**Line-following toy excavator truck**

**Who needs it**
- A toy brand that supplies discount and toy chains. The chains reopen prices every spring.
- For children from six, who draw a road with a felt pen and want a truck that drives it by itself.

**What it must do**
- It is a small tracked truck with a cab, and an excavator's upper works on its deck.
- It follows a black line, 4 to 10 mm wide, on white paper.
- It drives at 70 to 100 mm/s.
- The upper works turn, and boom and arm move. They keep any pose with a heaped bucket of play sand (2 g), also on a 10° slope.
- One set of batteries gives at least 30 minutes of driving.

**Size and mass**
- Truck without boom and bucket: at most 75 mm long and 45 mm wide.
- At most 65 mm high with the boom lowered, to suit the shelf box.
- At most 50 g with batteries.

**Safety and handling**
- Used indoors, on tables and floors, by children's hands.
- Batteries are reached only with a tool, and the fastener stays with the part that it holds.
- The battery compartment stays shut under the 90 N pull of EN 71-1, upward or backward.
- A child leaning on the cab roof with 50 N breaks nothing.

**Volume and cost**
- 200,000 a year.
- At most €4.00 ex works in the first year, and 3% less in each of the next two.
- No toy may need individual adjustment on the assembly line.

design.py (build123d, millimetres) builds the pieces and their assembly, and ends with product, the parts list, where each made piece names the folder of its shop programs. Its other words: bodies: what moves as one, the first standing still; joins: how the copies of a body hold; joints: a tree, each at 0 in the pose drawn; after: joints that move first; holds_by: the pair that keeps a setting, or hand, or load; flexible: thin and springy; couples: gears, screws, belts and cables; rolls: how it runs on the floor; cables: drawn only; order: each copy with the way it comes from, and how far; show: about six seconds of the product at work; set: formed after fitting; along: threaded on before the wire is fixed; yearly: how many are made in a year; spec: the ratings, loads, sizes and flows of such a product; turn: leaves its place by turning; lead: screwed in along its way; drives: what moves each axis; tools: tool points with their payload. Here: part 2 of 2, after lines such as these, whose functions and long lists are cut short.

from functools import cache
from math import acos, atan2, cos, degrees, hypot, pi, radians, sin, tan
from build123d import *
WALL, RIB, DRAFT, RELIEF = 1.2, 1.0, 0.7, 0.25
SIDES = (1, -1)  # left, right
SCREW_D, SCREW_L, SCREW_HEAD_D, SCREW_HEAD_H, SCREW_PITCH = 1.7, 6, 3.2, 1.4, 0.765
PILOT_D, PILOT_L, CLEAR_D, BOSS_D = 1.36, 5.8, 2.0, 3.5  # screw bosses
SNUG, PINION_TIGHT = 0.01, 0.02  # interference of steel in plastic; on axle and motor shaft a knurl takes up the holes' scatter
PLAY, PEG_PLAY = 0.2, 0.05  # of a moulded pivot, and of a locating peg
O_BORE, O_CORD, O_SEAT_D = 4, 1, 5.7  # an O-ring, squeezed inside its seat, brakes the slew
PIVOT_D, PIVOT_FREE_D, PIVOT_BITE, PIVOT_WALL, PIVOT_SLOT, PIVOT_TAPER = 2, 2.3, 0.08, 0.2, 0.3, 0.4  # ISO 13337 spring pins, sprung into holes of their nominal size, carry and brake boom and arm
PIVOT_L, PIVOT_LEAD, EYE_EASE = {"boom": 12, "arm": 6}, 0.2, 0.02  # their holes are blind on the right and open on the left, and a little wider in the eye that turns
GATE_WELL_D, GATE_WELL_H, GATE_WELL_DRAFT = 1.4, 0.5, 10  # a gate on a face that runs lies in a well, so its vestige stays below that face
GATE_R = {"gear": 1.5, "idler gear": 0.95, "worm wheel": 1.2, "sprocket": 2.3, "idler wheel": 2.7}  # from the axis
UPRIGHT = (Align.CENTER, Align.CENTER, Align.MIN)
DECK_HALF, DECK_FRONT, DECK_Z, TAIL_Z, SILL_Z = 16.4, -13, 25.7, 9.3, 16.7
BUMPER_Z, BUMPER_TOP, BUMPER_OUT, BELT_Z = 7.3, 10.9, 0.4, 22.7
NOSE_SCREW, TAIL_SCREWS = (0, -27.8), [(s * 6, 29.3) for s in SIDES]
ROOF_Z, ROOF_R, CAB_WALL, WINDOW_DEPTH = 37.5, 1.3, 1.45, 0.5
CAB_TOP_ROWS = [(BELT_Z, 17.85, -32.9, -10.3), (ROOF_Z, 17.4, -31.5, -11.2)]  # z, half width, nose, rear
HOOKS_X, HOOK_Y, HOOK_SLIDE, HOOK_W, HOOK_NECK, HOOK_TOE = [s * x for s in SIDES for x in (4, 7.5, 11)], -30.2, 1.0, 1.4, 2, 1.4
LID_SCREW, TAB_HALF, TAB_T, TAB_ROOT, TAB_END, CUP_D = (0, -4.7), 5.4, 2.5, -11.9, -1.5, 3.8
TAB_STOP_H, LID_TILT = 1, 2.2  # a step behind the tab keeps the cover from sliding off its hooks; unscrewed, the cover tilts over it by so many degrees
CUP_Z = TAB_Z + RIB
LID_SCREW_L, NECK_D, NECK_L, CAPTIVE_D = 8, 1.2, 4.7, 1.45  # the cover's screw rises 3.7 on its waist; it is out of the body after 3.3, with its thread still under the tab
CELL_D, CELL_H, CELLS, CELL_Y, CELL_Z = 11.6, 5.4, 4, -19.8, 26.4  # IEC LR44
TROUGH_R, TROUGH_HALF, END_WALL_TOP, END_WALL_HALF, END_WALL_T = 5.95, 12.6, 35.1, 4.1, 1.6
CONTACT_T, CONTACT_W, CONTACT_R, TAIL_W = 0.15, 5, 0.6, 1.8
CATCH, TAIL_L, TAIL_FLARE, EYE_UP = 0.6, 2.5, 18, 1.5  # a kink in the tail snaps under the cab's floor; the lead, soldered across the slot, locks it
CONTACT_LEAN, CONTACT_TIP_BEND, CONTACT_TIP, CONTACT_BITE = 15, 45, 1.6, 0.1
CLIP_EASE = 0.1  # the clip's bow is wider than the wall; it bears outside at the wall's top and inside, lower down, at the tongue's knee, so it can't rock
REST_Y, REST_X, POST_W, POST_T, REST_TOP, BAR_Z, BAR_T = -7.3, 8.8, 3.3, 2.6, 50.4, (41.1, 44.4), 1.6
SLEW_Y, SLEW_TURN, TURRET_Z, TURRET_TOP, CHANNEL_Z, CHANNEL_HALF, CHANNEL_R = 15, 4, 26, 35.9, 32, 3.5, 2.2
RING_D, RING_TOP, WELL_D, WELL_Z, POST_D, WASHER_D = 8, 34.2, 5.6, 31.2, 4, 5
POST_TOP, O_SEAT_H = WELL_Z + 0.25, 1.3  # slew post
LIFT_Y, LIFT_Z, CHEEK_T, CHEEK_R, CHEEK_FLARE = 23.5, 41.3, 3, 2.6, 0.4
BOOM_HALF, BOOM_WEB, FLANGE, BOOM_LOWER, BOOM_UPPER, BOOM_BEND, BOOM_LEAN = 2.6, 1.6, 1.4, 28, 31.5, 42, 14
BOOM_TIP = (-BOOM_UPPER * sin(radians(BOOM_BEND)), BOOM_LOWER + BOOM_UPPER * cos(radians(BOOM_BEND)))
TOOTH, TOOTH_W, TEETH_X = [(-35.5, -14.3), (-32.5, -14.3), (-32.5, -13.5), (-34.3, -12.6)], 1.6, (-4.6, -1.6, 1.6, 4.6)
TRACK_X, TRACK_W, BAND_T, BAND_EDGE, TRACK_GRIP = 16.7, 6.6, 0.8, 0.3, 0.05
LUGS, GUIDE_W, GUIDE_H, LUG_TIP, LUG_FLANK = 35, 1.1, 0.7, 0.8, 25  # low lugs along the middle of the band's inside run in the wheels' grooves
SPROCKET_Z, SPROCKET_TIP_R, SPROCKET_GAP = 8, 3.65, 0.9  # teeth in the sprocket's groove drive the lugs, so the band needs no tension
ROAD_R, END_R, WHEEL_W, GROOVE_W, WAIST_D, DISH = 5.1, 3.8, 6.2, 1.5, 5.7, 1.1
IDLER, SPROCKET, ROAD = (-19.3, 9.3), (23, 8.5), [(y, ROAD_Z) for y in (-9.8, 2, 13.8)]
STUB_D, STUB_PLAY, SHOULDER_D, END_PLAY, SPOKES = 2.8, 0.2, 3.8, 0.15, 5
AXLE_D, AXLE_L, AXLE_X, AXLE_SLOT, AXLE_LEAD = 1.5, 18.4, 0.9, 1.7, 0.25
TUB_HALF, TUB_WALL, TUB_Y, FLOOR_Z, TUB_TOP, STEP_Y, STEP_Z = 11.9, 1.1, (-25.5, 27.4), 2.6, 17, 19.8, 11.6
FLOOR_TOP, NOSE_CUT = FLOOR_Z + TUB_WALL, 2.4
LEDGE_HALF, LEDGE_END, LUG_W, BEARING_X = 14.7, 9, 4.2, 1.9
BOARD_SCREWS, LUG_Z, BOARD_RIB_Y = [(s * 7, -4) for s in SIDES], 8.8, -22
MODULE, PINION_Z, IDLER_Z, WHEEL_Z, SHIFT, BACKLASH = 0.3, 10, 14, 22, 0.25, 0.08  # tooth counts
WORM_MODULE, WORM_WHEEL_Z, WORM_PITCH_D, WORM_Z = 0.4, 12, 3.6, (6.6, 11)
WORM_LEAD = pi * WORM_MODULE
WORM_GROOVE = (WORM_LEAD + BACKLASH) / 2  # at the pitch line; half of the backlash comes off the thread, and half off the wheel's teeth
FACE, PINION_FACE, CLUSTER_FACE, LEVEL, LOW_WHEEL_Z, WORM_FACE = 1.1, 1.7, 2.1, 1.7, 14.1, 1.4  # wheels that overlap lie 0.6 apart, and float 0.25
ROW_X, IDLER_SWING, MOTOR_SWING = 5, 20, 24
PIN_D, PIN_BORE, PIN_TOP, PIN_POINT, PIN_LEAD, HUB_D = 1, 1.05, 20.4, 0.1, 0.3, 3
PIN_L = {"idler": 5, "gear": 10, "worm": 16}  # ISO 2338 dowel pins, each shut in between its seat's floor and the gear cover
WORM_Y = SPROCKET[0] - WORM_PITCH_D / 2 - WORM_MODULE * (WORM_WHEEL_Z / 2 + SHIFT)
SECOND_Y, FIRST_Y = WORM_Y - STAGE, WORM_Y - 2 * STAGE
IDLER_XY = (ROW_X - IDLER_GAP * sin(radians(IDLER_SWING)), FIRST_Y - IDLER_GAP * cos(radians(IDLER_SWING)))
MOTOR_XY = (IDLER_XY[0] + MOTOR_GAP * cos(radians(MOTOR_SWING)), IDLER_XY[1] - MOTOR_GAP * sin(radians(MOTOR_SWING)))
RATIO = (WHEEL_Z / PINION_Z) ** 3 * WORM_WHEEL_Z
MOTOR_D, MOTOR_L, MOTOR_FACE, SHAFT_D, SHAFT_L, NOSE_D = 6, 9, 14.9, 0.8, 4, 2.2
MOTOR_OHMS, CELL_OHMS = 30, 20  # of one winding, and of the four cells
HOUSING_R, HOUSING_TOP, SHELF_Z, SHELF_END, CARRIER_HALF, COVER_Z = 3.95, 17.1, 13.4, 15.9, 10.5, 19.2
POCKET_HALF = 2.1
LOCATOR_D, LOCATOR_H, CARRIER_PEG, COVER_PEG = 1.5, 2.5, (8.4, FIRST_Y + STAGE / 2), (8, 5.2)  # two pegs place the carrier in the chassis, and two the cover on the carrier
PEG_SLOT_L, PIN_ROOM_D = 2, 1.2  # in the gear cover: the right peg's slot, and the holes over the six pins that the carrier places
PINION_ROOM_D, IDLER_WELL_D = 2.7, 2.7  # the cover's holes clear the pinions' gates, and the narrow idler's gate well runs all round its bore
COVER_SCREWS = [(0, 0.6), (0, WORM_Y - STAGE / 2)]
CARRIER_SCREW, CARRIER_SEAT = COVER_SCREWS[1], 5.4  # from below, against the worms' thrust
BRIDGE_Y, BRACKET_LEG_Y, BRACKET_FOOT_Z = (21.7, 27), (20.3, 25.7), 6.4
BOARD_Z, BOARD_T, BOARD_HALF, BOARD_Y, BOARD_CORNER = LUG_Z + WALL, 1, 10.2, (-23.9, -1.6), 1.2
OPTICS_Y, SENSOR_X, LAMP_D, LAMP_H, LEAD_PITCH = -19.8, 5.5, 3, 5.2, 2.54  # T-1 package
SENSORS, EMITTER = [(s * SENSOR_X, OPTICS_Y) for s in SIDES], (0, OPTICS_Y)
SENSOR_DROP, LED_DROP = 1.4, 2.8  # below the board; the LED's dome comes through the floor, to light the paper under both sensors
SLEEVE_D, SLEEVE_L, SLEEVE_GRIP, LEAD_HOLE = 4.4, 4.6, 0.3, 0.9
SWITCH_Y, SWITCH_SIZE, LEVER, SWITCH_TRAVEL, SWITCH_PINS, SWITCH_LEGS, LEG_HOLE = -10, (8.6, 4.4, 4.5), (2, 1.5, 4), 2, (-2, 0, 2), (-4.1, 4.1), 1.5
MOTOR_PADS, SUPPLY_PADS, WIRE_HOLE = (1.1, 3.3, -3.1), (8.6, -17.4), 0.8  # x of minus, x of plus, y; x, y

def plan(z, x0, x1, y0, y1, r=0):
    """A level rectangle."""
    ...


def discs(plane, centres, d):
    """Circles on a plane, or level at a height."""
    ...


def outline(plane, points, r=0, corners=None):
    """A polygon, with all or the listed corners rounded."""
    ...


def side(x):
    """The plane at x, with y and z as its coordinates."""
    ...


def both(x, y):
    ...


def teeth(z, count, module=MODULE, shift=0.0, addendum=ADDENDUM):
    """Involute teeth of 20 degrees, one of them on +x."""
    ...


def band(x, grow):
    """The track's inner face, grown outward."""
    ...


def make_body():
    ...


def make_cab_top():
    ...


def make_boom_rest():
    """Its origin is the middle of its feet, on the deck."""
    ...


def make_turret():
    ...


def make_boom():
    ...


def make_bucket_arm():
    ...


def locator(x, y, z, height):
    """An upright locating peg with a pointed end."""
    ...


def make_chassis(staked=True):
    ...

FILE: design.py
def make_motor_carrier():
    (motor_x, motor_y), shelf_low = MOTOR_XY, SHELF_Z - WALL
    with BuildPart() as p:
        # motor housing, with lugs at its foot
        with BuildSketch(Plane.XY.offset(shelf_low)) as housing:
            with Locations((0, motor_y)):
                SlotCenterToCenter(2 * motor_x, 2 * HOUSING_R + 0.08)
        extrude(housing.sketch, HOUSING_TOP - shelf_low, taper=0.6)
        extrude(housing.sketch, LUG_Z - shelf_low, taper=0.6)
        for x, y in BOARD_SCREWS:
            extrude(plan(LUG_Z, x - LUG_W / 2, x + LUG_W / 2, y - LUG_W / 2, motor_y - 1, 1.5), WALL)
        extrude(discs(LUG_Z, BOARD_SCREWS, CLEAR_D), WALL, mode=Mode.SUBTRACT)
        # gear shelf on two walls and a middle rib
        extrude(plan(shelf_low, -CARRIER_HALF, CARRIER_HALF, motor_y, SHELF_END), WALL)
        for s in SIDES:
            extrude(plan(shelf_low, s * (CARRIER_HALF - WALL), s * CARRIER_HALF, motor_y + 1, SHELF_END), FLOOR_TOP - shelf_low, taper=0.6)
        extrude(plan(shelf_low, -0.55, 0.55, motor_y + HOUSING_R - 0.5, SHELF_END), LUG_Z - shelf_low, taper=0.6)
        extrude(plan(LUG_Z, -POCKET_HALF, POCKET_HALF, motor_y - HOUSING_R + RIB, motor_y + HOUSING_R - RIB, 0.5), HOUSING_TOP - WALL - LUG_Z, taper=0.6, mode=Mode.SUBTRACT)
        with Locations(*[(*at, FLOOR_TOP) for at in both(*MOTOR_XY)]):
            Cone(MOTOR_D / 2 + 0.06, MOTOR_D / 2 - 0.045, MOTOR_FACE - FLOOR_TOP, align=UPRIGHT, mode=Mode.SUBTRACT)
        extrude(discs(MOTOR_FACE, both(*MOTOR_XY), NOSE_D + 0.3), 3, mode=Mode.SUBTRACT)
        # sockets for the chassis' pegs, and pegs that enter the cover before the gear pins do
        extrude(discs(shelf_low, both(*CARRIER_PEG), BOSS_D), FLOOR_TOP - shelf_low, taper=0.6)
        extrude(discs(FLOOR_TOP, both(*CARRIER_PEG), LOCATOR_D + PEG_PLAY), SHELF_Z - FLOOR_TOP, taper=0.5, mode=Mode.SUBTRACT)
        extrude(discs(FLOOR_TOP, both(*CARRIER_PEG), LOCATOR_D + 2 * PIN_LEAD), 2 * PIN_LEAD, taper=30, mode=Mode.SUBTRACT)
        for at in both(*COVER_PEG):
            add(locator(*at, HOUSING_TOP, PIN_TOP + 0.8 - HOUSING_TOP))
        # seats for the gear pins and the cover's screws
        for y, level in ((SECOND_Y, 1), (FIRST_Y, 2)):
            extrude(discs(shelf_low, both(ROW_X, y), HUB_D), LOW_WHEEL_Z + level * LEVEL - CLUSTER_FACE - 0.1 - shelf_low, taper=1)
            extrude(discs(shelf_low, both(ROW_X, y), HUB_D), PIN_TOP - PIN_L["gear"] - RIB - shelf_low)
            extrude(discs(PIN_TOP - PIN_L["gear"], both(ROW_X, y), PIN_D - SNUG), 6, mode=Mode.SUBTRACT)
        extrude(discs(PIN_TOP - PIN_L["idler"], both(*IDLER_XY), PIN_D - SNUG), 3, mode=Mode.SUBTRACT)
        extrude(discs(shelf_low, COVER_SCREWS, BOSS_D), COVER_Z - shelf_low, taper=0.6)
        extrude(discs(COVER_Z, COVER_SCREWS, PILOT_D), -PILOT_L + 0.4, taper=0.6, mode=Mode.SUBTRACT)
        extrude(discs(shelf_low, [CARRIER_SCREW], BOSS_D + 0.1), CARRIER_SEAT - shelf_low, taper=0.6)
        extrude(discs(CARRIER_SEAT, [CARRIER_SCREW], PILOT_D), PILOT_L, taper=0.6, mode=Mode.SUBTRACT)
    return p.part


def make_gear_cover():
    """Takes the pins' upper ends, keeps the gears and the axle bracket down, and walls the leads off from the pinions"""
    front, rear, half = MOTOR_XY[1] - HOUSING_R, BRIDGE_Y[1] - 0.6, CARRIER_HALF
    with BuildPart() as p:
        extrude(plan(COVER_Z, -half, half, front, rear, 1), WALL)
        for s in SIDES:
            extrude(plan(COVER_Z, s * (half - RIB), s * half, front + 1, rear - 1), HOUSING_TOP + 0.1 - COVER_Z)
            extrude(plan(COVER_Z, s * BOSS_D / 2, s * (half - RIB + 0.3), front + 0.1, front + 0.1 + RIB), HOUSING_TOP + 0.1 - COVER_Z)
        extrude(plan(COVER_Z, -half + 0.5, half - 0.5, rear - WALL - 0.2, rear - 0.1), STEP_Z + WALL - COVER_Z, taper=0.6)
        for y, level in ((WORM_Y, 0), (SECOND_Y, 1), (FIRST_Y, 2)):
            pad, mouth = LOW_WHEEL_Z + level * LEVEL + FACE + END_PLAY, PIN_BORE / 2 + PIN_LEAD + 0.06
            for x, _ in both(ROW_X, y):  # thrust pads, open toward the next wheel
                extrude(plan(COVER_Z, x - mouth - WALL, x + mouth + WALL, y - 0.9, y + mouth + WALL), pad - COVER_Z, taper=0.6)
                extrude(plan(pad, x - mouth, x + mouth, y - 2, y + mouth), COVER_Z - pad, taper=0.6, mode=Mode.SUBTRACT)
        # blind, countersunk holes: they guide the worms' long pins, and only shut in the carrier's
        worm_pins, carrier_pins = both(ROW_X, WORM_Y), both(*IDLER_XY) + both(ROW_X, FIRST_Y) + both(ROW_X, SECOND_Y)
        pins = worm_pins + carrier_pins
        extrude(discs(COVER_Z + WALL, pins, HUB_D - 0.1), RIB)
        for centres, d in ((worm_pins, PIN_BORE), (carrier_pins, PIN_ROOM_D)):
            extrude(discs(COVER_Z, centres, d), PIN_TOP + 0.1 - COVER_Z, mode=Mode.SUBTRACT)
        extrude(discs(COVER_Z, pins, PIN_BORE + 2 * PIN_LEAD), PIN_LEAD + 0.1, taper=45, mode=Mode.SUBTRACT)
        # the left peg places the cover; the right one, in a slot that points at the left, only keeps it from turning
        left_peg, right_peg = both(*COVER_PEG)
        with BuildSketch(Plane.XY.offset(COVER_Z)):
            with Locations(left_peg):
                Circle((LOCATOR_D + PEG_PLAY) / 2)
            with Locations(right_peg):
                SlotOverall(PEG_SLOT_L, LOCATOR_D + PEG_PLAY)
        extrude(amount=WALL, mode=Mode.SUBTRACT)
        extrude(discs(COVER_Z, both(*MOTOR_XY), PINION_ROOM_D), WALL, mode=Mode.SUBTRACT)
        extrude(discs(COVER_Z, COVER_SCREWS, CLEAR_D), WALL, mode=Mode.SUBTRACT)
    return p.part


def make_axle_bracket():
    axle_y, axle_z = SPROCKET
    inner = TUB_HALF + 0.1
    with BuildPart() as p:
        extrude(plan(STEP_Z, -inner - WALL, inner + WALL, *BRIDGE_Y), WALL)
        for s in SIDES:
            extrude(plan(STEP_Z + WALL, s * inner, s * (inner + WALL), *BRACKET_LEG_Y), -WALL)
            extrude(plan(STEP_Z, s * inner, s * (inner + WALL), *BRACKET_LEG_Y), BRACKET_FOOT_Z - STEP_Z, taper=0.6)
            extrude(plan(STEP_Z, s * BEARING_X - 0.55, s * BEARING_X + 0.55, axle_y - 0.75, axle_y + 0.75), axle_z + AXLE_SLOT / 2 - STEP_Z)
        with BuildSketch(side(0)):
            with Locations((axle_y, axle_z - 2)):
                SlotCenterToCenter(4, AXLE_SLOT, rotation=90)
        extrude(amount=inner + 2, both=True, mode=Mode.SUBTRACT)
    return p.part


def gate_well(r, z, way, d=GATE_WELL_D):
    """The well for a pin gate, at r on +x, in the face at z that looks up (way 1) or down (-1)."""
    with BuildPart() as p:
        extrude(discs(z, [(r, 0)], d), -way * GATE_WELL_H, taper=GATE_WELL_DRAFT)
    return p.part


def wheel_blank(r, bore, dish_r, dish_from):
    """Two discs on a waist, about z; the dished face looks along +z."""
    w, g, waist = WHEEL_W / 2, GROOVE_W / 2, WAIST_D / 2
    points = [(bore / 2, -w), (r, -w), (r, -g - 0.1), (waist, -g), (waist, g), (r, g + 0.1), (r, w), (dish_r + 0.3, w), (dish_r, w - DISH), (dish_from, w - DISH)]
    points += [(dish_from - 0.1, w - 0.2), (bore / 2, w - 0.2)] if dish_from > bore / 2 else []
    return outline(Plane.XZ, points, 0.35, (1, 6))


def spokes():
    with BuildSketch(Plane.XY.offset(WHEEL_W / 2 - DISH)) as s:
        with PolarLocations(END_R - 1.05, SPOKES):
            Rectangle(1, 0.9)
    return s.sketch


def make_road_wheel():
    bore = STUB_D + STUB_PLAY
    with BuildPart() as p:
        revolve(wheel_blank(ROAD_R, bore, ROAD_R - 1.8, bore / 2), Axis.Z)
        extrude(discs(WHEEL_W / 2, [(0, 0)], 2 * (ROAD_R - 0.75)), -RELIEF, taper=30, mode=Mode.SUBTRACT)  # the rim stands proud of the face
    return p.part


def make_idler_wheel():
    bore = STUB_D + STUB_PLAY
    with BuildPart() as p:
        revolve(wheel_blank(END_R, bore, END_R - 1.05, bore / 2), Axis.Z)
        extrude(spokes(), DISH - 0.2)
        add(gate_well(GATE_R["idler wheel"], -WHEEL_W / 2, -1), mode=Mode.SUBTRACT)
    return p.part


def make_sprocket():
    with BuildPart() as p:
        revolve(wheel_blank(END_R, AXLE_D - SNUG, END_R - 1.05, 1.65), Axis.Z)
        extrude(spokes(), DISH - 0.2)
        with BuildSketch():
            Circle(SPROCKET_TIP_R)
            Circle(AXLE_D, mode=Mode.SUBTRACT)
            flare = SPROCKET_GAP / 2 + tan(radians(LUG_FLANK))
            with PolarLocations(WAIST_D / 2, SPROCKET_Z, 180 / SPROCKET_Z):
                Polygon((0, -SPROCKET_GAP / 2), (1, -flare), (1, flare), (0, SPROCKET_GAP / 2), align=None, mode=Mode.SUBTRACT)
        extrude(amount=GROOVE_W / 2 + 0.2, both=True)
        add(gate_well(GATE_R["sprocket"], -WHEEL_W / 2, -1), mode=Mode.SUBTRACT)
    return p.part


def make_track():
    """A smooth band with its middle plane at x = 0. It is moulded in its running outline, of TPE at 40 Shore A; so thin and soft, it runs on out of that shape under 0.1 N."""
    middle = band(0, BAND_T / 2).wires()[0]
    along = lambda u: Location(tuple(middle.position_at(u % 1))[1:], degrees(atan2(middle.tangent_at(u % 1).Z, middle.tangent_at(u % 1).Y)))
    first = middle.param_at_point(Vector(0, *SPROCKET) + Vector(0, END_R - TRACK_GRIP + BAND_T / 2, 0).rotate(Axis.X, 180 / SPROCKET_Z))
    with BuildPart() as p:
        extrude(band(0, BAND_T), TRACK_W / 2, both=True)
        fillet([e for e in p.edges() if abs(e.center().X) > TRACK_W / 2 - 0.01], BAND_EDGE)
        extrude(band(0, 0), TRACK_W, both=True, mode=Mode.SUBTRACT)
        # drive lugs
        depth = GUIDE_H + BAND_T / 2
        tip, root = LUG_TIP / 2, LUG_TIP / 2 + depth * tan(radians(LUG_FLANK))
        with BuildSketch(side(0)):
            with Locations(*[along(first + k / LUGS) for k in range(LUGS)]):
                Polygon((-tip, -depth), (tip, -depth), (root, 0), (tip, depth), (-tip, depth), (-root, 0), align=None)
            add(side(0).to_local_coords(band(0, BAND_T / 4)), mode=Mode.INTERSECT)
        extrude(amount=GUIDE_W / 2, both=True)
    return p.part


def make_sensor_sleeve():
    with BuildPart() as p:
        extrude(discs(0, [(0, 0)], SLEEVE_D), SLEEVE_L, taper=0.6)
        extrude(discs(0, [(0, 0)], LAMP_D - SLEEVE_GRIP), SLEEVE_L, mode=Mode.SUBTRACT)
    return p.part


# ---------------------------------------------------------------- gears
def make_motor_pinion():
    with BuildPart() as p:
        extrude(teeth(0, PINION_Z, shift=SHIFT), PINION_FACE)
        Hole((SHAFT_D - PINION_TIGHT) / 2)
    return p.part


def make_idler_gear():
    with BuildPart() as p:
        extrude(teeth(0, IDLER_Z), PINION_FACE)
        Hole(PIN_BORE / 2)
        add(gate_well(0, PINION_FACE, 1, IDLER_WELL_D), mode=Mode.SUBTRACT)
    return p.part


def make_compound_gear():
    """Its origin is the wheel's underside."""
    with BuildPart() as p:
        extrude(teeth(0, WHEEL_Z, shift=-SHIFT), FACE)
        extrude(teeth(0, PINION_Z, shift=SHIFT), -CLUSTER_FACE)
        Hole(PIN_BORE / 2)
        add(gate_well(GATE_R["gear"], FACE, 1), mode=Mode.SUBTRACT)
    return p.part


def make_worm_gear():
    """Its origin lies level with the axle, where the groove faces +y."""
    low, high, wheel = (z - SPROCKET[1] for z in (*WORM_Z, LOW_WHEEL_Z))
    pitch, flank = WORM_PITCH_D / 2, tan(radians(20))
    root, tip = pitch - 1.15 * WORM_MODULE, pitch + 0.9 * WORM_MODULE
    gap = lambda r: WORM_GROOVE / 2 + (r - pitch) * flank
    with BuildPart(mode=Mode.PRIVATE) as groove:
        section = outline(Plane.XZ, [(root, -gap(root)), (tip + 0.1, -gap(tip + 0.1)), (tip + 0.1, gap(tip + 0.1)), (root, gap(root))])
        sweep(section, Edge.make_helix(WORM_LEAD, WORM_LEAD, pitch), is_frenet=True)
    with BuildPart() as p:
        extrude(discs(low, [(0, 0)], 2 * tip), high - low)
        chamfer(p.edges().group_by(Axis.Z)[-1], tip - root + 0.1)
        for turn in range(-2, 3):
            add(groove.part.moved(Location((0, 0, turn * WORM_LEAD), (0, 0, 90))), mode=Mode.SUBTRACT)
        extrude(discs(high - 1, [(0, 0)], 2 * root - 0.04), wheel - high + 1)
        extrude(teeth(wheel, WHEEL_Z, shift=-SHIFT), FACE)
        Hole(PIN_BORE / 2)
        add(gate_well(GATE_R["gear"], wheel + FACE, 1), mode=Mode.SUBTRACT)
    return p.part


def make_worm_wheel():
    """About z, with its middle plane at z = 0; the hub fills the room between rib and side wall."""
    inner, outer = BEARING_X + 0.65 + END_PLAY - ROW_X, TUB_HALF - TUB_WALL - 2 * END_PLAY - ROW_X
    twist = degrees(WORM_FACE * WORM_MODULE / WORM_PITCH_D / (WORM_MODULE * WORM_WHEEL_Z / 2))  # the teeth lean at the worm's lead angle
    with BuildPart() as p:
        rim = teeth(-WORM_FACE / 2, WORM_WHEEL_Z, WORM_MODULE, SHIFT, 1).face().rotate(Axis.Z, -twist / 2)
        add(Solid.extrude_linear_with_rotation(rim, (0, 0, 0), (0, 0, WORM_FACE), twist))
        for end in (inner, outer):
            extrude(discs(0, [(0, 0)], AXLE_D + 1.8), end, taper=0.6)
        Hole((AXLE_D - SNUG) / 2)
        add(gate_well(GATE_R["worm wheel"], inner, -1), mode=Mode.SUBTRACT)
    return p.part


def make_axle():
    """Knurled where the worm wheel and the sprocket are pressed on; the knurls are drawn smooth"""
    with BuildPart() as p:
        extrude(discs(0, [(0, 0)], AXLE_D), AXLE_L)
        chamfer(p.edges().filter_by(GeomType.CIRCLE), AXLE_LEAD)
    return p.part

# ---------------------------------------------------------------- electrics
def contact_path():
    """Corners of the contact's middle line, as x and z, from the solder tail over the end wall to the tip."""
    t, draft = CONTACT_T / 2, tan(radians(0.6))
    top = END_WALL_TOP + 0.45 + t
    inner = lambda z: TROUGH_HALF - t - (END_WALL_TOP + 2 - z) * draft
    outer = lambda z: TROUGH_HALF + END_WALL_T + t - (z - BELT_Z + WALL) * draft
    nose = CELLS * CELL_H / 2 - CONTACT_BITE + t - (CONTACT_R + t) * (1 / cos(radians(CONTACT_TIP_BEND / 2)) - 1)
    knee = CELL_Z + (inner(CELL_Z) - nose) / (tan(radians(CONTACT_LEAN)) - draft)
    back = radians(CONTACT_TIP_BEND - CONTACT_LEAN)
    root = (outer(BELT_Z - WALL), BELT_Z - WALL - 0.2)
    kink = (root[0] - CATCH, root[1] - CATCH)
    tail = (kink[0] + TAIL_L * sin(radians(TAIL_FLARE)), kink[1] - TAIL_L * cos(radians(TAIL_FLARE)))
    return [tail, kink, root, (outer(top), top), (inner(top) - CLIP_EASE, top), (inner(knee), knee), (nose, CELL_Z), (nose + CONTACT_TIP * sin(back), CELL_Z - CONTACT_TIP * cos(back))]


def solder_eye():
    """The middle of the hole in the contact's tail."""
    x, z = contact_path()[0]
    return x - EYE_UP * sin(radians(TAIL_FLARE)), CELL_Y, z + EYE_UP * cos(radians(TAIL_FLARE))


def make_battery_contact():
    """A clip over the trough's end wall, with a solder tail and a sprung tongue"""
    with BuildPart() as p:
        with BuildSketch(Plane.XZ):
            with BuildLine():
                FilletPolyline(*contact_path(), radius=CONTACT_R + CONTACT_T / 2)
            trace(line_width=CONTACT_T)
        extrude(amount=CONTACT_W / 2, both=True)
        for s in SIDES:
            extrude(plan(BELT_Z + 0.3, TROUGH_HALF, TROUGH_HALF + 3, s * TAIL_W / 2, s * CONTACT_W), -6, mode=Mode.SUBTRACT)
        x, _, z = solder_eye()
        with Locations(Location((x, 0, z), (0, 90 - TAIL_FLARE, 0))):
            Cylinder(WIRE_HOLE / 2, 1, mode=Mode.SUBTRACT)
    return p.part


def board_holes():
    """Each drilled hole of the board, as x, y and diameter."""
    holes = [(x + s * LEAD_PITCH / 2, y, LEAD_HOLE) for x, y in (*SENSORS, EMITTER) for s in SIDES]
    holes += [(0, SWITCH_Y + y, LEAD_HOLE) for y in SWITCH_PINS] + [(0, SWITCH_Y + y, LEG_HOLE) for y in SWITCH_LEGS]
    holes += [(s * x, MOTOR_PADS[2], WIRE_HOLE) for x in MOTOR_PADS[:2] for s in SIDES] + [(*at, WIRE_HOLE) for at in both(*SUPPLY_PADS)]
    return holes + [(*at, CLEAR_D) for at in BOARD_SCREWS]


def make_board():
    with BuildPart() as p:
        extrude(plan(0, -BOARD_HALF, BOARD_HALF, *BOARD_Y), BOARD_T)
        chamfer(p.edges().filter_by(Axis.Z), BOARD_CORNER)
        for x, y, d in board_holes():
            with Locations((x, y, BOARD_T)):
                Hole(d / 2)
    return p.part


# ---------------------------------------------------------------- bought parts
def make_screw(head_d=SCREW_HEAD_D, waisted=False):
    """Cross-recessed self-tapping screw; a larger head_d gives it a washer head, and the cover's is waisted and blunt."""
    r, head = SCREW_D / 2, SCREW_HEAD_D / 2
    pointed = [(0, -SCREW_L), (0.15, -SCREW_L), (r, 1.35 - SCREW_L), (r, 0)]
    captive = [(0, -LID_SCREW_L), (NECK_D / 2, -LID_SCREW_L), (r, 0.4 - LID_SCREW_L), (r, -NECK_L), (NECK_D / 2, -NECK_L), (NECK_D / 2, 0)]
    points = [*(captive if waisted else pointed), (head, 0), (head, 0.8), (head - 0.5, SCREW_HEAD_H), (0, SCREW_HEAD_H)]
    with BuildPart() as p:
        revolve(outline(Plane.XZ, points), Axis.Z)
        extrude(discs(0, [(0, 0)], head_d), 0.5)
        for a, b in ((0.9, 0.2), (0.2, 0.9)):
            extrude(plan(SCREW_HEAD_H, -a, a, -b, b), -0.8, mode=Mode.SUBTRACT)
    return p.part


def make_gear_pin(kind):
    """The worm's, a compound gear's or the idler's dowel pin."""
    with BuildPart() as p:
        extrude(discs(0, [(0, 0)], PIN_D), PIN_L[kind])
        chamfer(p.edges().filter_by(GeomType.CIRCLE), PIN_POINT)
    return p.part


def make_spring_pin(kind):
    """The boom's or the arm's slotted pin, with swaged ends, closed from its free size to bear on its holes; its origin is its middle."""
    half, r, end = PIVOT_L[kind] / 2, (PIVOT_D + PIVOT_BITE) / 2, (PIVOT_D - PIVOT_WALL) / 2
    skin = [(end, -half), (r, PIVOT_TAPER - half), (r, half - PIVOT_TAPER), (end, half)]
    with BuildPart() as p:
        revolve(outline(Plane.XZ, skin + [(x - PIVOT_WALL, z) for x, z in skin[::-1]]), Axis.Z)
        with Locations((0, -r, 0)):
            Box(PIVOT_SLOT, 2 * r, 2 * half, mode=Mode.SUBTRACT)
    return p.part


def make_friction_ring():
    with BuildPart() as p:
        Torus((O_BORE + O_CORD) / 2, O_CORD / 2)
    return p.part


def make_motor():
    with BuildPart() as p:
        extrude(discs(0, [(0, 0)], MOTOR_D), -MOTOR_L)
        fillet(p.edges().group_by(Axis.Z)[-1], 0.4)
        extrude(discs(0, [(0, 0)], NOSE_D), 0.5)
        extrude(discs(0.5, [(0, 0)], SHAFT_D + 0.06), 1.3 - MOTOR_L, mode=Mode.SUBTRACT)
    return p.part


def make_motor_shaft():
    with BuildPart() as p:
        extrude(discs(SHAFT_L, [(0, 0)], SHAFT_D), 2 - SHAFT_L - MOTOR_L)
        chamfer(p.edges().group_by(Axis.Z)[-1], 0.1)
    return p.part


def make_cell():
    """IEC LR44, with its minus cap along +z."""
    with BuildPart() as p:
        extrude(discs(0, [(0, 0)], CELL_D), CELL_H - 0.4)
        fillet(p.edges().filter_by(GeomType.CIRCLE), 0.4)
        extrude(discs(CELL_H - 0.4, [(0, 0)], CELL_D - 2.6), 0.4)
    return p.part


def make_optic(drop):
    """The 3 mm T-1 package of the LED and the phototransistors, with its flange on z = 0."""
    with BuildPart() as p:
        extrude(discs(0, [(0, 0)], LAMP_D), LAMP_H)
        fillet(p.edges().group_by(Axis.Z)[-1], LAMP_D / 2 - 0.05)
        extrude(discs(0, [(0, 0)], LAMP_D + 0.8), 1)
        for x, _ in both(LEAD_PITCH / 2, 0):
            extrude(plan(0, x - 0.25, x + 0.25, -0.25, 0.25), -drop - BOARD_T - 0.8)
    return p.part


def make_switch_body():
    length, width, height = SWITCH_SIZE
    run = (LEVER[0] + SWITCH_TRAVEL) / 2 + 0.1
    with BuildPart() as p:
        extrude(plan(0, 0.2 - length / 2, length / 2 - 0.2, 0.2 - width / 2, width / 2 - 0.2), height)
        extrude(plan(0.8, -length / 2, length / 2, -width / 2, width / 2), height - 0.8)
        extrude(plan(height, -run, run, -LEVER[1] / 2 - 0.1, LEVER[1] / 2 + 0.1), -1, mode=Mode.SUBTRACT)
        for x in SWITCH_PINS:
            extrude(plan(0.8, x - 0.3, x + 0.3, -0.2, 0.2), -4)
        for x in SWITCH_LEGS:
            extrude(plan(1, x - 0.15, x + 0.15, -0.55, 0.55), -4)
    return p.part


def make_switch_lever():
    with BuildPart() as p:
        x = -SWITCH_TRAVEL / 2
        extrude(plan(SWITCH_SIZE[2] - 0.95, x - LEVER[0] / 2, x + LEVER[0] / 2, -LEVER[1] / 2, LEVER[1] / 2), LEVER[2] + 0.95)
    return p.part


# ---------------------------------------------------------------- places
def outward(s, x, y, z):
    """A place whose z axis points out of side s, with its x axis toward the front."""
    return Location(Plane((s * x, y, z), x_dir=(0, -1, 0), z_dir=(s, 0, 0)))


def downward(x, y, z, turn=0):
    return Location((x, y, z), (180, 0, turn))


def gear_places(s):
    """Worm gear, second gear, first gear, idler and pinion of one side, each turned into mesh with the one before."""
    centres = [(s * x, y) for x, y in ((ROW_X, WORM_Y), (ROW_X, SECOND_Y), (ROW_X, FIRST_Y), IDLER_XY, MOTOR_XY)]
    heights = [SPROCKET[1], LOW_WHEEL_Z + LEVEL, LOW_WHEEL_Z + 2 * LEVEL, HOUSING_TOP + END_PLAY, HOUSING_TOP + END_PLAY]
    turns = [0]
    for a, b, (_, za, zb) in zip(centres, centres[1:], MESHES):
        way = degrees(atan2(b[1] - a[1], b[0] - a[0]))
        turns.append(way + 180 + 180 / zb - (turns[-1] - way) * za / zb)
    return [Location((*c, z), (0, 0, turn)) for c, z, turn in zip(centres, heights, turns)]


MESHES = [("second gear", WHEEL_Z, PINION_Z), ("first gear", WHEEL_Z, PINION_Z), ("idler gear", WHEEL_Z, IDLER_Z), ("rotor", IDLER_Z, PINION_Z)]
GEARS = [gear_places(s) for s in SIDES]
TURRET_PLACE = Location((0, SLEW_Y, 0), (0, 0, SLEW_TURN)) * Location((0, -SLEW_Y, 0))
BOOM_PLACE = TURRET_PLACE * Location((0, LIFT_Y, LIFT_Z), (-BOOM_LEAN, 0, 0))
ARM_PLACE = BOOM_PLACE * Location((0, *BOOM_TIP), (BOOM_LEAN, 0, 0))
STUBS = [(s, *at) for s in SIDES for at in (IDLER, *ROAD)]
SENSOR_Z = BOARD_Z - SENSOR_DROP

if __name__ == "__main__":
    screw, optic, compound, gear_pin = make_screw(), make_optic(SENSOR_DROP), make_compound_gear(), make_gear_pin("gear")
    track, sprocket, idler, road_wheel = make_track(), make_sprocket(), make_idler_wheel(), make_road_wheel()
    worm_gear, worm_wheel, idler_gear, pinion = make_worm_gear(), make_worm_wheel(), make_idler_gear(), make_motor_pinion()
    axle, contact, cell, switch_place = make_axle(), make_battery_contact(), make_cell(), downward(0, SWITCH_Y, BOARD_Z, 90)
    assembly = Compound(children=[
        make_chassis(),  # Chassis-1
        make_body(),  # Body-1
        make_cab_top(),  # Cab top-1
        Location((0, REST_Y, DECK_Z)) * make_boom_rest(),  # Boom rest-1
        TURRET_PLACE * make_turret(),  # Turret-1
        BOOM_PLACE * make_boom(),  # Boom-1
        ARM_PLACE * make_bucket_arm(),  # Bucket arm-1
        make_motor_carrier(),  # Motor carrier-1
        make_gear_cover(),  # Gear cover-1
        make_axle_bracket(),  # Axle bracket-1
        *[Location((s * TRACK_X, 0, 0)) * track for s in SIDES],  # Track
        *[outward(s, TRACK_X, *SPROCKET) * sprocket for s in SIDES],  # Sprocket
        *[outward(s, TRACK_X, *IDLER) * idler for s in SIDES],  # Idler wheel
        *[outward(s, TRACK_X, *at) * road_wheel for s in SIDES for at in ROAD],  # Road wheel
        *[outward(s, AXLE_X, *SPROCKET) * axle for s in SIDES],  # Axle
        *[outward(s, ROW_X, *SPROCKET) * worm_wheel for s in SIDES],  # Worm wheel
        *[row[0] * worm_gear for row in GEARS],  # Worm gear
        *[place * compound for row in GEARS for place in row[1:3]],  # Compound gear
        *[row[3] * idler_gear for row in GEARS],  # Idler gear
        *[row[4] * pinion for row in GEARS],  # Motor pinion
        *[Location((*at, PIN_TOP - PIN_L["worm"])) * make_gear_pin("worm") for at in both(ROW_X, WORM_Y)],  # Worm pin
        *[Location((s * ROW_X, y, PIN_TOP - PIN_L["gear"])) * gear_pin for s in SIDES for y in (SECOND_Y, FIRST_Y)],  # Gear pin
        *[Location((*at, PIN_TOP - PIN_L["idler"])) * make_gear_pin("idler") for at in both(*IDLER_XY)],  # Idler pin
        *[Location((*at, MOTOR_FACE)) * make_motor() for at in both(*MOTOR_XY)],  # Motor
        *[Location((*at, MOTOR_FACE)) * make_motor_shaft() for at in both(*MOTOR_XY)],  # Motor shaft
        Location((0, 0, BOARD_Z)) * make_board(),  # Board-1
        *[downward(*at, SENSOR_Z) * optic for at in SENSORS],  # Phototransistor
        *[downward(*at, SENSOR_Z - 1) * make_sensor_sleeve() for at in SENSORS],  # Sensor sleeve
        downward(*EMITTER, BOARD_Z - LED_DROP) * make_optic(LED_DROP),  # LED-1
        switch_place * make_switch_body(),  # Switch-1
        switch_place * make_switch_lever(),  # Switch lever-1
        *[Location((0, CELL_Y, 0), (0, 0, turn)) * contact for turn in (0, 180)],  # Battery contact
        *[outward(-1, (k - CELLS / 2) * CELL_H, CELL_Y, CELL_Z) * cell for k in range(CELLS)],  # Cell
        *[Location((*at, BOARD_Z + BOARD_T)) * screw for at in BOARD_SCREWS],  # Screw
        *[Location((*at, COVER_Z + WALL)) * screw for at in COVER_SCREWS],  # Screw
        *[downward(*at, z - WALL) * screw for at, z in ((NOSE_SCREW, TUB_TOP), *((at, STEP_Z) for at in TAIL_SCREWS))],  # Screw
        downward(*CARRIER_SCREW, CARRIER_SEAT - WALL) * screw,  # Screw-8
        Location((*LID_SCREW, CUP_Z)) * make_screw(waisted=True),  # Cover screw-1
        Location((0, SLEW_Y, POST_TOP)) * make_screw(WASHER_D),  # Turret screw-1
        Location((0, SLEW_Y, DECK_Z + O_SEAT_H / 2)) * make_friction_ring(),  # Friction ring-1
        BOOM_PLACE * outward(1, 0, 0, 0) * make_spring_pin("boom"),  # Boom pin-1
        ARM_PLACE * outward(1, 0, 0, 0) * make_spring_pin("arm"),  # Arm pin-1
    ])

YELLOW, BLACK, WHITE = "#f5a31a plastic", "black plastic", "white plastic"
MOULDED = {
    **{name: ("ABS", YELLOW) for name in ("Body", "Cab top", "Boom rest", "Turret", "Boom", "Bucket arm")},
    **{name: ("ABS", BLACK) for name in ("Motor carrier", "Gear cover", "Axle bracket", "Sprocket", "Idler wheel", "Road wheel")},
    **{name: ("acetal (POM)", WHITE) for name in ("Worm gear", "Compound gear")},
    **{name: ("PA6", WHITE) for name in ("Worm wheel", "Idler gear")},
    "Motor pinion": ("acetal (POM)", WHITE), "Track": ("TPE", "black rubber"), "Sensor sleeve": ("TPE", "black rubber"),
}
MOTOR = f"coreless motor {MOTOR_D} x {MOTOR_L}, knurled shaft {SHAFT_D}, 3 to 6 V, {MOTOR_OHMS} ohm, 1.1 mN m/A, 24000 rpm at 3 V"
SWITCH = "slide switch SPDT, 8.6 x 4.4, 2 mm travel, lever 4"
LIFT_RANGE, ARM_RANGE, LOADED_RPM = [-97, 82], [-62, 81], 25000
X, Z, UP, DOWN, AHEAD, BACK = [1, 0, 0], [0, 0, 1], [0, 0, 1], [0, 0, -1], [0, -1, 0], [0, 1, 0]


def track_side(n, s, name):
    """Bodies, joints, couples, joins, steps and leads of one track; n numbers its copies."""
    gears = [f"Worm gear-{n}", f"Compound gear-{2 * n - 1}", f"Compound gear-{2 * n}", f"Idler gear-{n}", f"Motor pinion-{n}"]
    shafts = [f"{name} {part}" for part in ("worm", *(mesh[0] for mesh in MESHES))]
    wheels = [f"Idler wheel-{n}", *(f"Road wheel-{3 * n - 2 + k}" for k in range(3))]
    rollers = [f"{name} idler wheel", *(f"{name} road wheel {k}" for k in (1, 2, 3))]
    drive, low = f"{name} track", FLOOR_TOP + 0.5
    mine = lambda v: [s * v[0], *v[1:]]
    lead = lambda d, finish, way: {"d": d, "finish": finish, "through": [["frame", mine(at), mine(heading)] for at, heading in way]}
    hinge = lambda body, at, axis: {"name": body, "type": "hinge", "on": "frame", "moves": body, "at": list(at), "axis": axis}
    return {
        "bodies": {drive: [f"Sprocket-{n}", f"Axle-{n}", f"Worm wheel-{n}"], **{b: [c] for b, c in zip(shafts + rollers, gears + wheels)}, shafts[-1]: [gears[-1], f"Motor shaft-{n}"]},
        "joints": [hinge(drive, (s * TRACK_X, *SPROCKET), X), *(hinge(b, place.position, Z) for b, place in zip(shafts, GEARS[n - 1])), *(hinge(b, (s * TRACK_X, *at), X) for b, at in zip(rollers, (IDLER, *ROAD)))],
        "couples": [{"follows": shafts[0], "drive": drive, "ratio": WORM_WHEEL_Z, "between": [gears[0], f"Worm wheel-{n}"]},
                    *({"follows": shafts[k + 1], "drive": shafts[k], "ratio": -za / zb, "between": [gears[k + 1], gears[k]]} for k, (_, za, zb) in enumerate(MESHES)),
                    *({"follows": b, "drive": drive, "between": [c, f"Sprocket-{n}"], "belt": f"Track-{n}"} for b, c in zip(rollers, wheels))],
        # Motors and gear pins stand on stops, so they don't hang on their fits; what carries torque is knurled.
        "joins": [[f"{a}-{n}", f"{b}-{n}", "press"] for a, b in (("Sprocket", "Axle"), ("Worm wheel", "Axle"), ("Motor pinion", "Motor shaft"), ("Sensor sleeve", "Phototransistor"))]
        + [[copy, "Motor carrier-1", "press"] for copy in (f"Motor-{n}", f"Idler pin-{n}", f"Gear pin-{2 * n - 1}", f"Gear pin-{2 * n}")]
        + [[f"Worm pin-{n}", "Chassis-1", "press"], [f"Phototransistor-{n}", "Board-1", "solder"], [f"Battery contact-{n}", "Body-1", "snap"]],
        # The gearing passes 22%, so the sprocket gets 31 mN m for each ampere over the idle 8 mA. The track asks 0.7 mN m at most (31 mA, 85 mm/s), 0.4 of it to flex the band, and 0.95 in a turn.
        # Both motors stall at 1.9 mN m (1.5 on cells of 1.25 V), and one alone, as in a turn, at 2.9.
        "drives": [{"joint": drive, "by": [f"Motor-{n}", f"Motor shaft-{n}"], "rated": 0.0012, "peak": 0.0019, "speed": round(LOADED_RPM * 6 / RATIO)}],
        "axle": [{"group": f"{name} axle", "steps": [{"put": [f"Axle-{n}"]}, {"put": [f"Worm wheel-{n}"], "from": [-s, 0, 0], "travel": 12}, {"put": [f"Sprocket-{n}"], "from": [s, 0, 0], "travel": 8}]},
                 {"put": [f"@{name} axle"], "from": UP, "travel": 15}],
        "worm": [{"put": [gears[0]], "from": UP, "travel": 15, "lead": WORM_LEAD, "at": list(GEARS[n - 1][0].position)}],
        "wheels": [{"put": wheels, "from": [s, 0, 0], "travel": 8},  # the stubs are then staked, four at a stroke, against a stop that leaves the wheels their end play
                   {"put": [f"Track-{n}"], "in_place": "wound"}],
        "cables": [lead(0.5, colour, [((MOTOR_XY[0] + dx, MOTOR_XY[1] + 0.5, MOTOR_FACE - MOTOR_L), DOWN), ((MOTOR_XY[0] + dx - 0.8, MOTOR_XY[1] - 1.1, low + 0.05), (-0.5, -1, -0.1)), ((lane, -3, low), AHEAD), ((lane + 0.6, -12.5, low), AHEAD),
                                      ((lane + 0.6, -14.5, low + 2), UP), ((lane + 0.6, -12.5, low + 4), BACK), ((lane - 0.3, -6, low + 2.2), (-0.3, 1, 0)), ((pad, MOTOR_PADS[2], BOARD_Z), UP)])
                   for colour, dx, lane, pad in (("blue plastic", -1.2, 3.2, MOTOR_PADS[0]), ("orange plastic", 1.2, 4.2, MOTOR_PADS[1]))]
        + [lead(0.8, "orange plastic" if s > 0 else "black plastic", [
            (solder_eye(), (1, 1, 0)), ((12, -12.6, 18.2), (-1, 0.4, -0.1)), ((2.4, -7.5, 16.2), (0, 1, -0.3)), ((5.8, -3.8, 15), X), ((9.2, -7.4, 14.6), AHEAD),
            ((5, -13, 14.8), (-1, -1, 0)), ((1.8, -19.6, 14.8), AHEAD), ((5.2, -23.2, 14.8), X), ((SUPPLY_PADS[0], -20.2, 14.1), (0, 1, -0.1)), ((*SUPPLY_PADS, BOARD_Z + BOARD_T), DOWN)])],
    }


LEFT, RIGHT = track_side(1, 1, "left"), track_side(2, -1, "right")
copies = lambda name, *numbers: [f"{name}-{n}" for n in numbers]
slewed = lambda way: list(Vector(way).rotate(Axis.Z, SLEW_TURN))
put = lambda names, way, travel: {"put": names, "from": way, "travel": travel}

product = {
    "name": "Line-following toy excavator truck",
    "yearly": 200000,
    "pieces": {
        **{name: {"folder": name.lower().replace(" ", "_"), "material": material, "finish": finish} for name, (material, finish) in MOULDED.items()},
        "Chassis": {"folder": "chassis", "material": "ABS", "finish": BLACK, "set": True},
        "Battery contact": {"folder": "battery_contact", "material": "stainless spring steel 301", "finish": "nickel", "flexible": True},
        "Board": {"folder": "board", "material": "FR4", "finish": "green"},
        "Axle": {"folder": "axle", "material": "cold-heading steel C10C", "finish": "nickel"},
        **{f"{kind.title()} pin": {"bought": f"slotted spring pin ISO 13337 {PIVOT_D} x {length}, light duty, {PIVOT_FREE_D} free", "material": "stainless spring steel 301", "finish": "steel", "grams": round(0.0085 * length, 2), "flexible": True}
           for kind, length in PIVOT_L.items()},
        **{f"{kind.title()} pin": {"bought": f"ISO2338 {PIN_D}x{length}"} for kind, length in PIN_L.items()},
        "Screw": {"bought": f"TAPPING {SCREW_D}x{SCREW_L}"},
        "Turret screw": {"bought": f"washer-head self-tapping screw {SCREW_D} x {SCREW_L}, head {WASHER_D}", "material": "steel", "finish": "nickel", "grams": 0.2,
                         "threads": [{"male": True, "d": SCREW_D, "pitch": -SCREW_PITCH, "from": [0, 0, 0], "to": [0, 0, -SCREW_L]}]},
        "Cover screw": {"bought": f"captive self-tapping screw {SCREW_D} x {LID_SCREW_L}, blunt, waist {NECK_D} x {NECK_L}", "material": "steel", "finish": "nickel", "grams": 0.15,
                        "threads": [{"male": True, "d": SCREW_D, "pitch": -SCREW_PITCH, "from": [0, 0, -NECK_L], "to": [0, 0, -LID_SCREW_L]}]},
        "Friction ring": {"bought": f"ORING {O_BORE}x{O_CORD}", "material": "silicone", "finish": "#f5a31a rubber"},  # 70 Shore A
        "Motor": {"bought": MOTOR, "material": "steel, nickel plated", "finish": "nickel", "grams": 1.1},
        "Motor shaft": {"bought": MOTOR, "material": "stainless steel", "finish": "steel", "grams": 0.06},
        "Cell": {"bought": "LR44 alkaline button cell 1.5 V 150 mAh", "material": "steel", "finish": "nickel", "grams": 1.9},
        "Phototransistor": {"bought": "phototransistor SFH309-4, 3 mm T-1, one group of 1 to 2 mA, 35 V", "material": "epoxy", "finish": "clear", "grams": 0.1},
        "LED": {"bought": "red LED 3 mm T-1, diffused, 120 degrees, 100 to 300 mcd at 2 V 20 mA", "material": "epoxy", "finish": "clear", "grams": 0.1},
        "Switch": {"bought": SWITCH, "material": "zinc steel", "finish": "zinc steel", "grams": 0.37},
        "Switch lever": {"bought": SWITCH, "material": "pom", "finish": BLACK, "grams": 0.04},
    },
    "bodies": {"frame": ["Chassis-1"], "turret": ["Turret-1", "Boom pin-1"], "boom": ["Boom-1", "Arm pin-1"], "arm": ["Bucket arm-1"], "lever": ["Switch lever-1"], **LEFT["bodies"], **RIGHT["bodies"]},
    "joins": [["Boom rest-1", "Body-1", "glue"], ["Friction ring-1", "Body-1", "press"], ["Boom pin-1", "Turret-1", "press"], ["Arm pin-1", "Boom-1", "press"],
              ["LED-1", "Board-1", "solder"], ["Switch-1", "Board-1", "solder"], *LEFT["joins"], *RIGHT["joins"]],
    # Each spring pin is closed by 0.3 and presses on its holes with about 10 MPa; it stays fast in both cheeks and ties them together, and the eye between them turns stiffly on it.
    # The ring and the pins brake slew, boom and arm with about 14, 60 and 25 mN m; with a full bucket their weights ask 0.5 (on a slope of 10 degrees), 3 and 1.
    # The turret turns all round; the boom stops on the cab and on the counterweight, and the arm on the boom.
    "joints": [
        {"name": "slew", "type": "hinge", "on": "frame", "moves": "turret", "at": [0, SLEW_Y, DECK_Z], "axis": Z, "holds_by": ["Friction ring-1", "Turret-1"]},
        {"name": "boom lift", "type": "hinge", "on": "turret", "moves": "boom", "at": list(BOOM_PLACE.position), "axis": slewed(X), "range": LIFT_RANGE, "after": {"bucket arm": ARM_RANGE[0]}, "holds_by": ["Boom pin-1", "Boom-1"]},
        {"name": "bucket arm", "type": "hinge", "on": "boom", "moves": "arm", "at": list(ARM_PLACE.position), "axis": slewed(X), "range": ARM_RANGE, "holds_by": ["Arm pin-1", "Bucket arm-1"]},
        {"name": "switch", "type": "slide", "on": "frame", "moves": "lever", "at": [0, SWITCH_Y, BOARD_Z - SWITCH_SIZE[2]], "axis": [0, -1, 0], "range": [0, SWITCH_TRAVEL]},
        *LEFT["joints"], *RIGHT["joints"],
    ],
    "couples": LEFT["couples"] + RIGHT["couples"],
    "drives": LEFT["drives"] + RIGHT["drives"],
    "tools": [{"on": "Bucket arm-1", "at": list((ARM_PLACE * Location((0, *TOOTH[1]))).position), "payload_kg": 0.002}],
    "rolls": {"along": [0, -1, 0], "wheels": [["left road wheel 2", "Road wheel-2"], ["right road wheel 2", "Road wheel-5"]], "driven_by": "left road wheel 2"},
    # One rail: four LR44 in series give 6 V, 0.07 A running, 0.15 A with both motors stalled and 0.24 A into a short; the cells' own resistance sets that.
    # The orange and black pair brings it from the contacts to the board, where plus passes a self-resetting fuse (holds 0.08 A, trips at 0.2), a diode and the slide switch, which is the only stop.
    # LED.
    "cables": LEFT["cables"] + RIGHT["cables"],
    "order": [
        {"put": ["Chassis-1"]},
        put(copies("Worm pin", 1, 2), UP, 16),
        *LEFT["axle"], *RIGHT["axle"],
        put(["Axle bracket-1"], UP, 15),
        {"group": "carrier", "steps": [
            {"put": ["Motor carrier-1"]},
            put(copies("Gear pin", 1, 2, 3, 4) + copies("Idler pin", 1, 2), UP, 8),
            put(["Motor-1", "Motor shaft-1"], DOWN, 16), put(["Motor-2", "Motor shaft-2"], DOWN, 16),
            put(copies("Motor pinion", 1, 2), UP, 4)]},
        put(["@carrier"], UP, 18), put(["Screw-8"], DOWN, 10),
        *LEFT["worm"], *RIGHT["worm"],
        put(copies("Compound gear", 1, 3), UP, 8), put(copies("Compound gear", 2, 4), UP, 8), put(copies("Idler gear", 1, 2), UP, 5),
        put(["Gear cover-1"], UP, 10), put(copies("Screw", 3, 4), UP, 8),
        {"group": "board", "steps": [
            {"put": ["Board-1"]},
            put(["Switch-1", "Switch lever-1"], DOWN, 6), put(["LED-1", *copies("Phototransistor", 1, 2)], DOWN, 6), put(copies("Sensor sleeve", 1, 2), DOWN, 6)]},
        put(["@board"], UP, 20), put(copies("Screw", 1, 2), UP, 15),
        *LEFT["wheels"], *RIGHT["wheels"],
        {"group": "body", "steps": [{"put": ["Body-1"]}, put(copies("Battery contact", 1, 2), UP, 18), put(["Boom rest-1"], UP, 15)]},
        put(["@body"], UP, 20), put(copies("Screw", 5, 6, 7), DOWN, 18),
        put(["Friction ring-1"], UP, 8),
        put(["Turret-1"], UP, 10), put(["Turret screw-1"], UP, 18),
        put(["Boom-1"], UP, 12), put(["Boom pin-1"], slewed(X), 14),
        put(["Bucket arm-1"], slewed([0, -1, 1]), 10), put(["Arm pin-1"], slewed(X), 8),
        *(put([f"Cell-{n}"], UP, 15) for n in (1, 4, 2, 3)),
        {"put": ["Cab top-1"], "turn": {"at": [0, CAB_TOP_ROWS[0][2], BELT_Z], "axis": X, "angle": LID_TILT}, "path": [[0, HOOK_SLIDE, 0], [0, 0, 14], [0, -35, 0]]},
        {**put(["Cover screw-1"], UP, 30), "lead": SCREW_PITCH, "at": [*LID_SCREW, CUP_Z]},
    ],
    "show": [
        {"move": {"switch": SWITCH_TRAVEL}, "seconds": 0.3},
        {"light": True, "move": {"left track": 1080, "right track": 1080}, "seconds": 1.5, "steady": True},
        {"move": {"slew": 85, "boom lift": 30, "bucket arm": -45}, "seconds": 1.2},
        {"move": {"boom lift": 80, "bucket arm": -35}, "seconds": 1},
        {"move": {"boom lift": 55, "bucket arm": 10}, "seconds": 0.8},
        {"move": {"boom lift": 10, "bucket arm": 45}, "seconds": 0.6},
        {"move": {"slew": -60, "boom lift": 25, "bucket arm": -20}, "seconds": 1.2},
    ],
    "spec": {"grams": 42, "volts": 6, "size": [40, 67, None],
             # a child leans on the cab, pulls the battery cover up or back (the tension test of EN 71-1), and pushes the boom rest with a fingertip
             "loads": [{"on": "Cab top-1", "newtons": 50, "way": DOWN, "at": [0, CELL_Y, ROOF_Z]}, {"on": "Cab top-1", "newtons": 90, "way": UP, "at": [0, CELL_Y, ROOF_Z]},
                       {"on": "Cab top-1", "newtons": 90, "way": BACK, "at": [0, CELL_Y, ROOF_Z]}, {"on": "Boom rest-1", "newtons": 10, "way": BACK, "at": [0, REST_Y, BAR_Z[1]]}]},
}
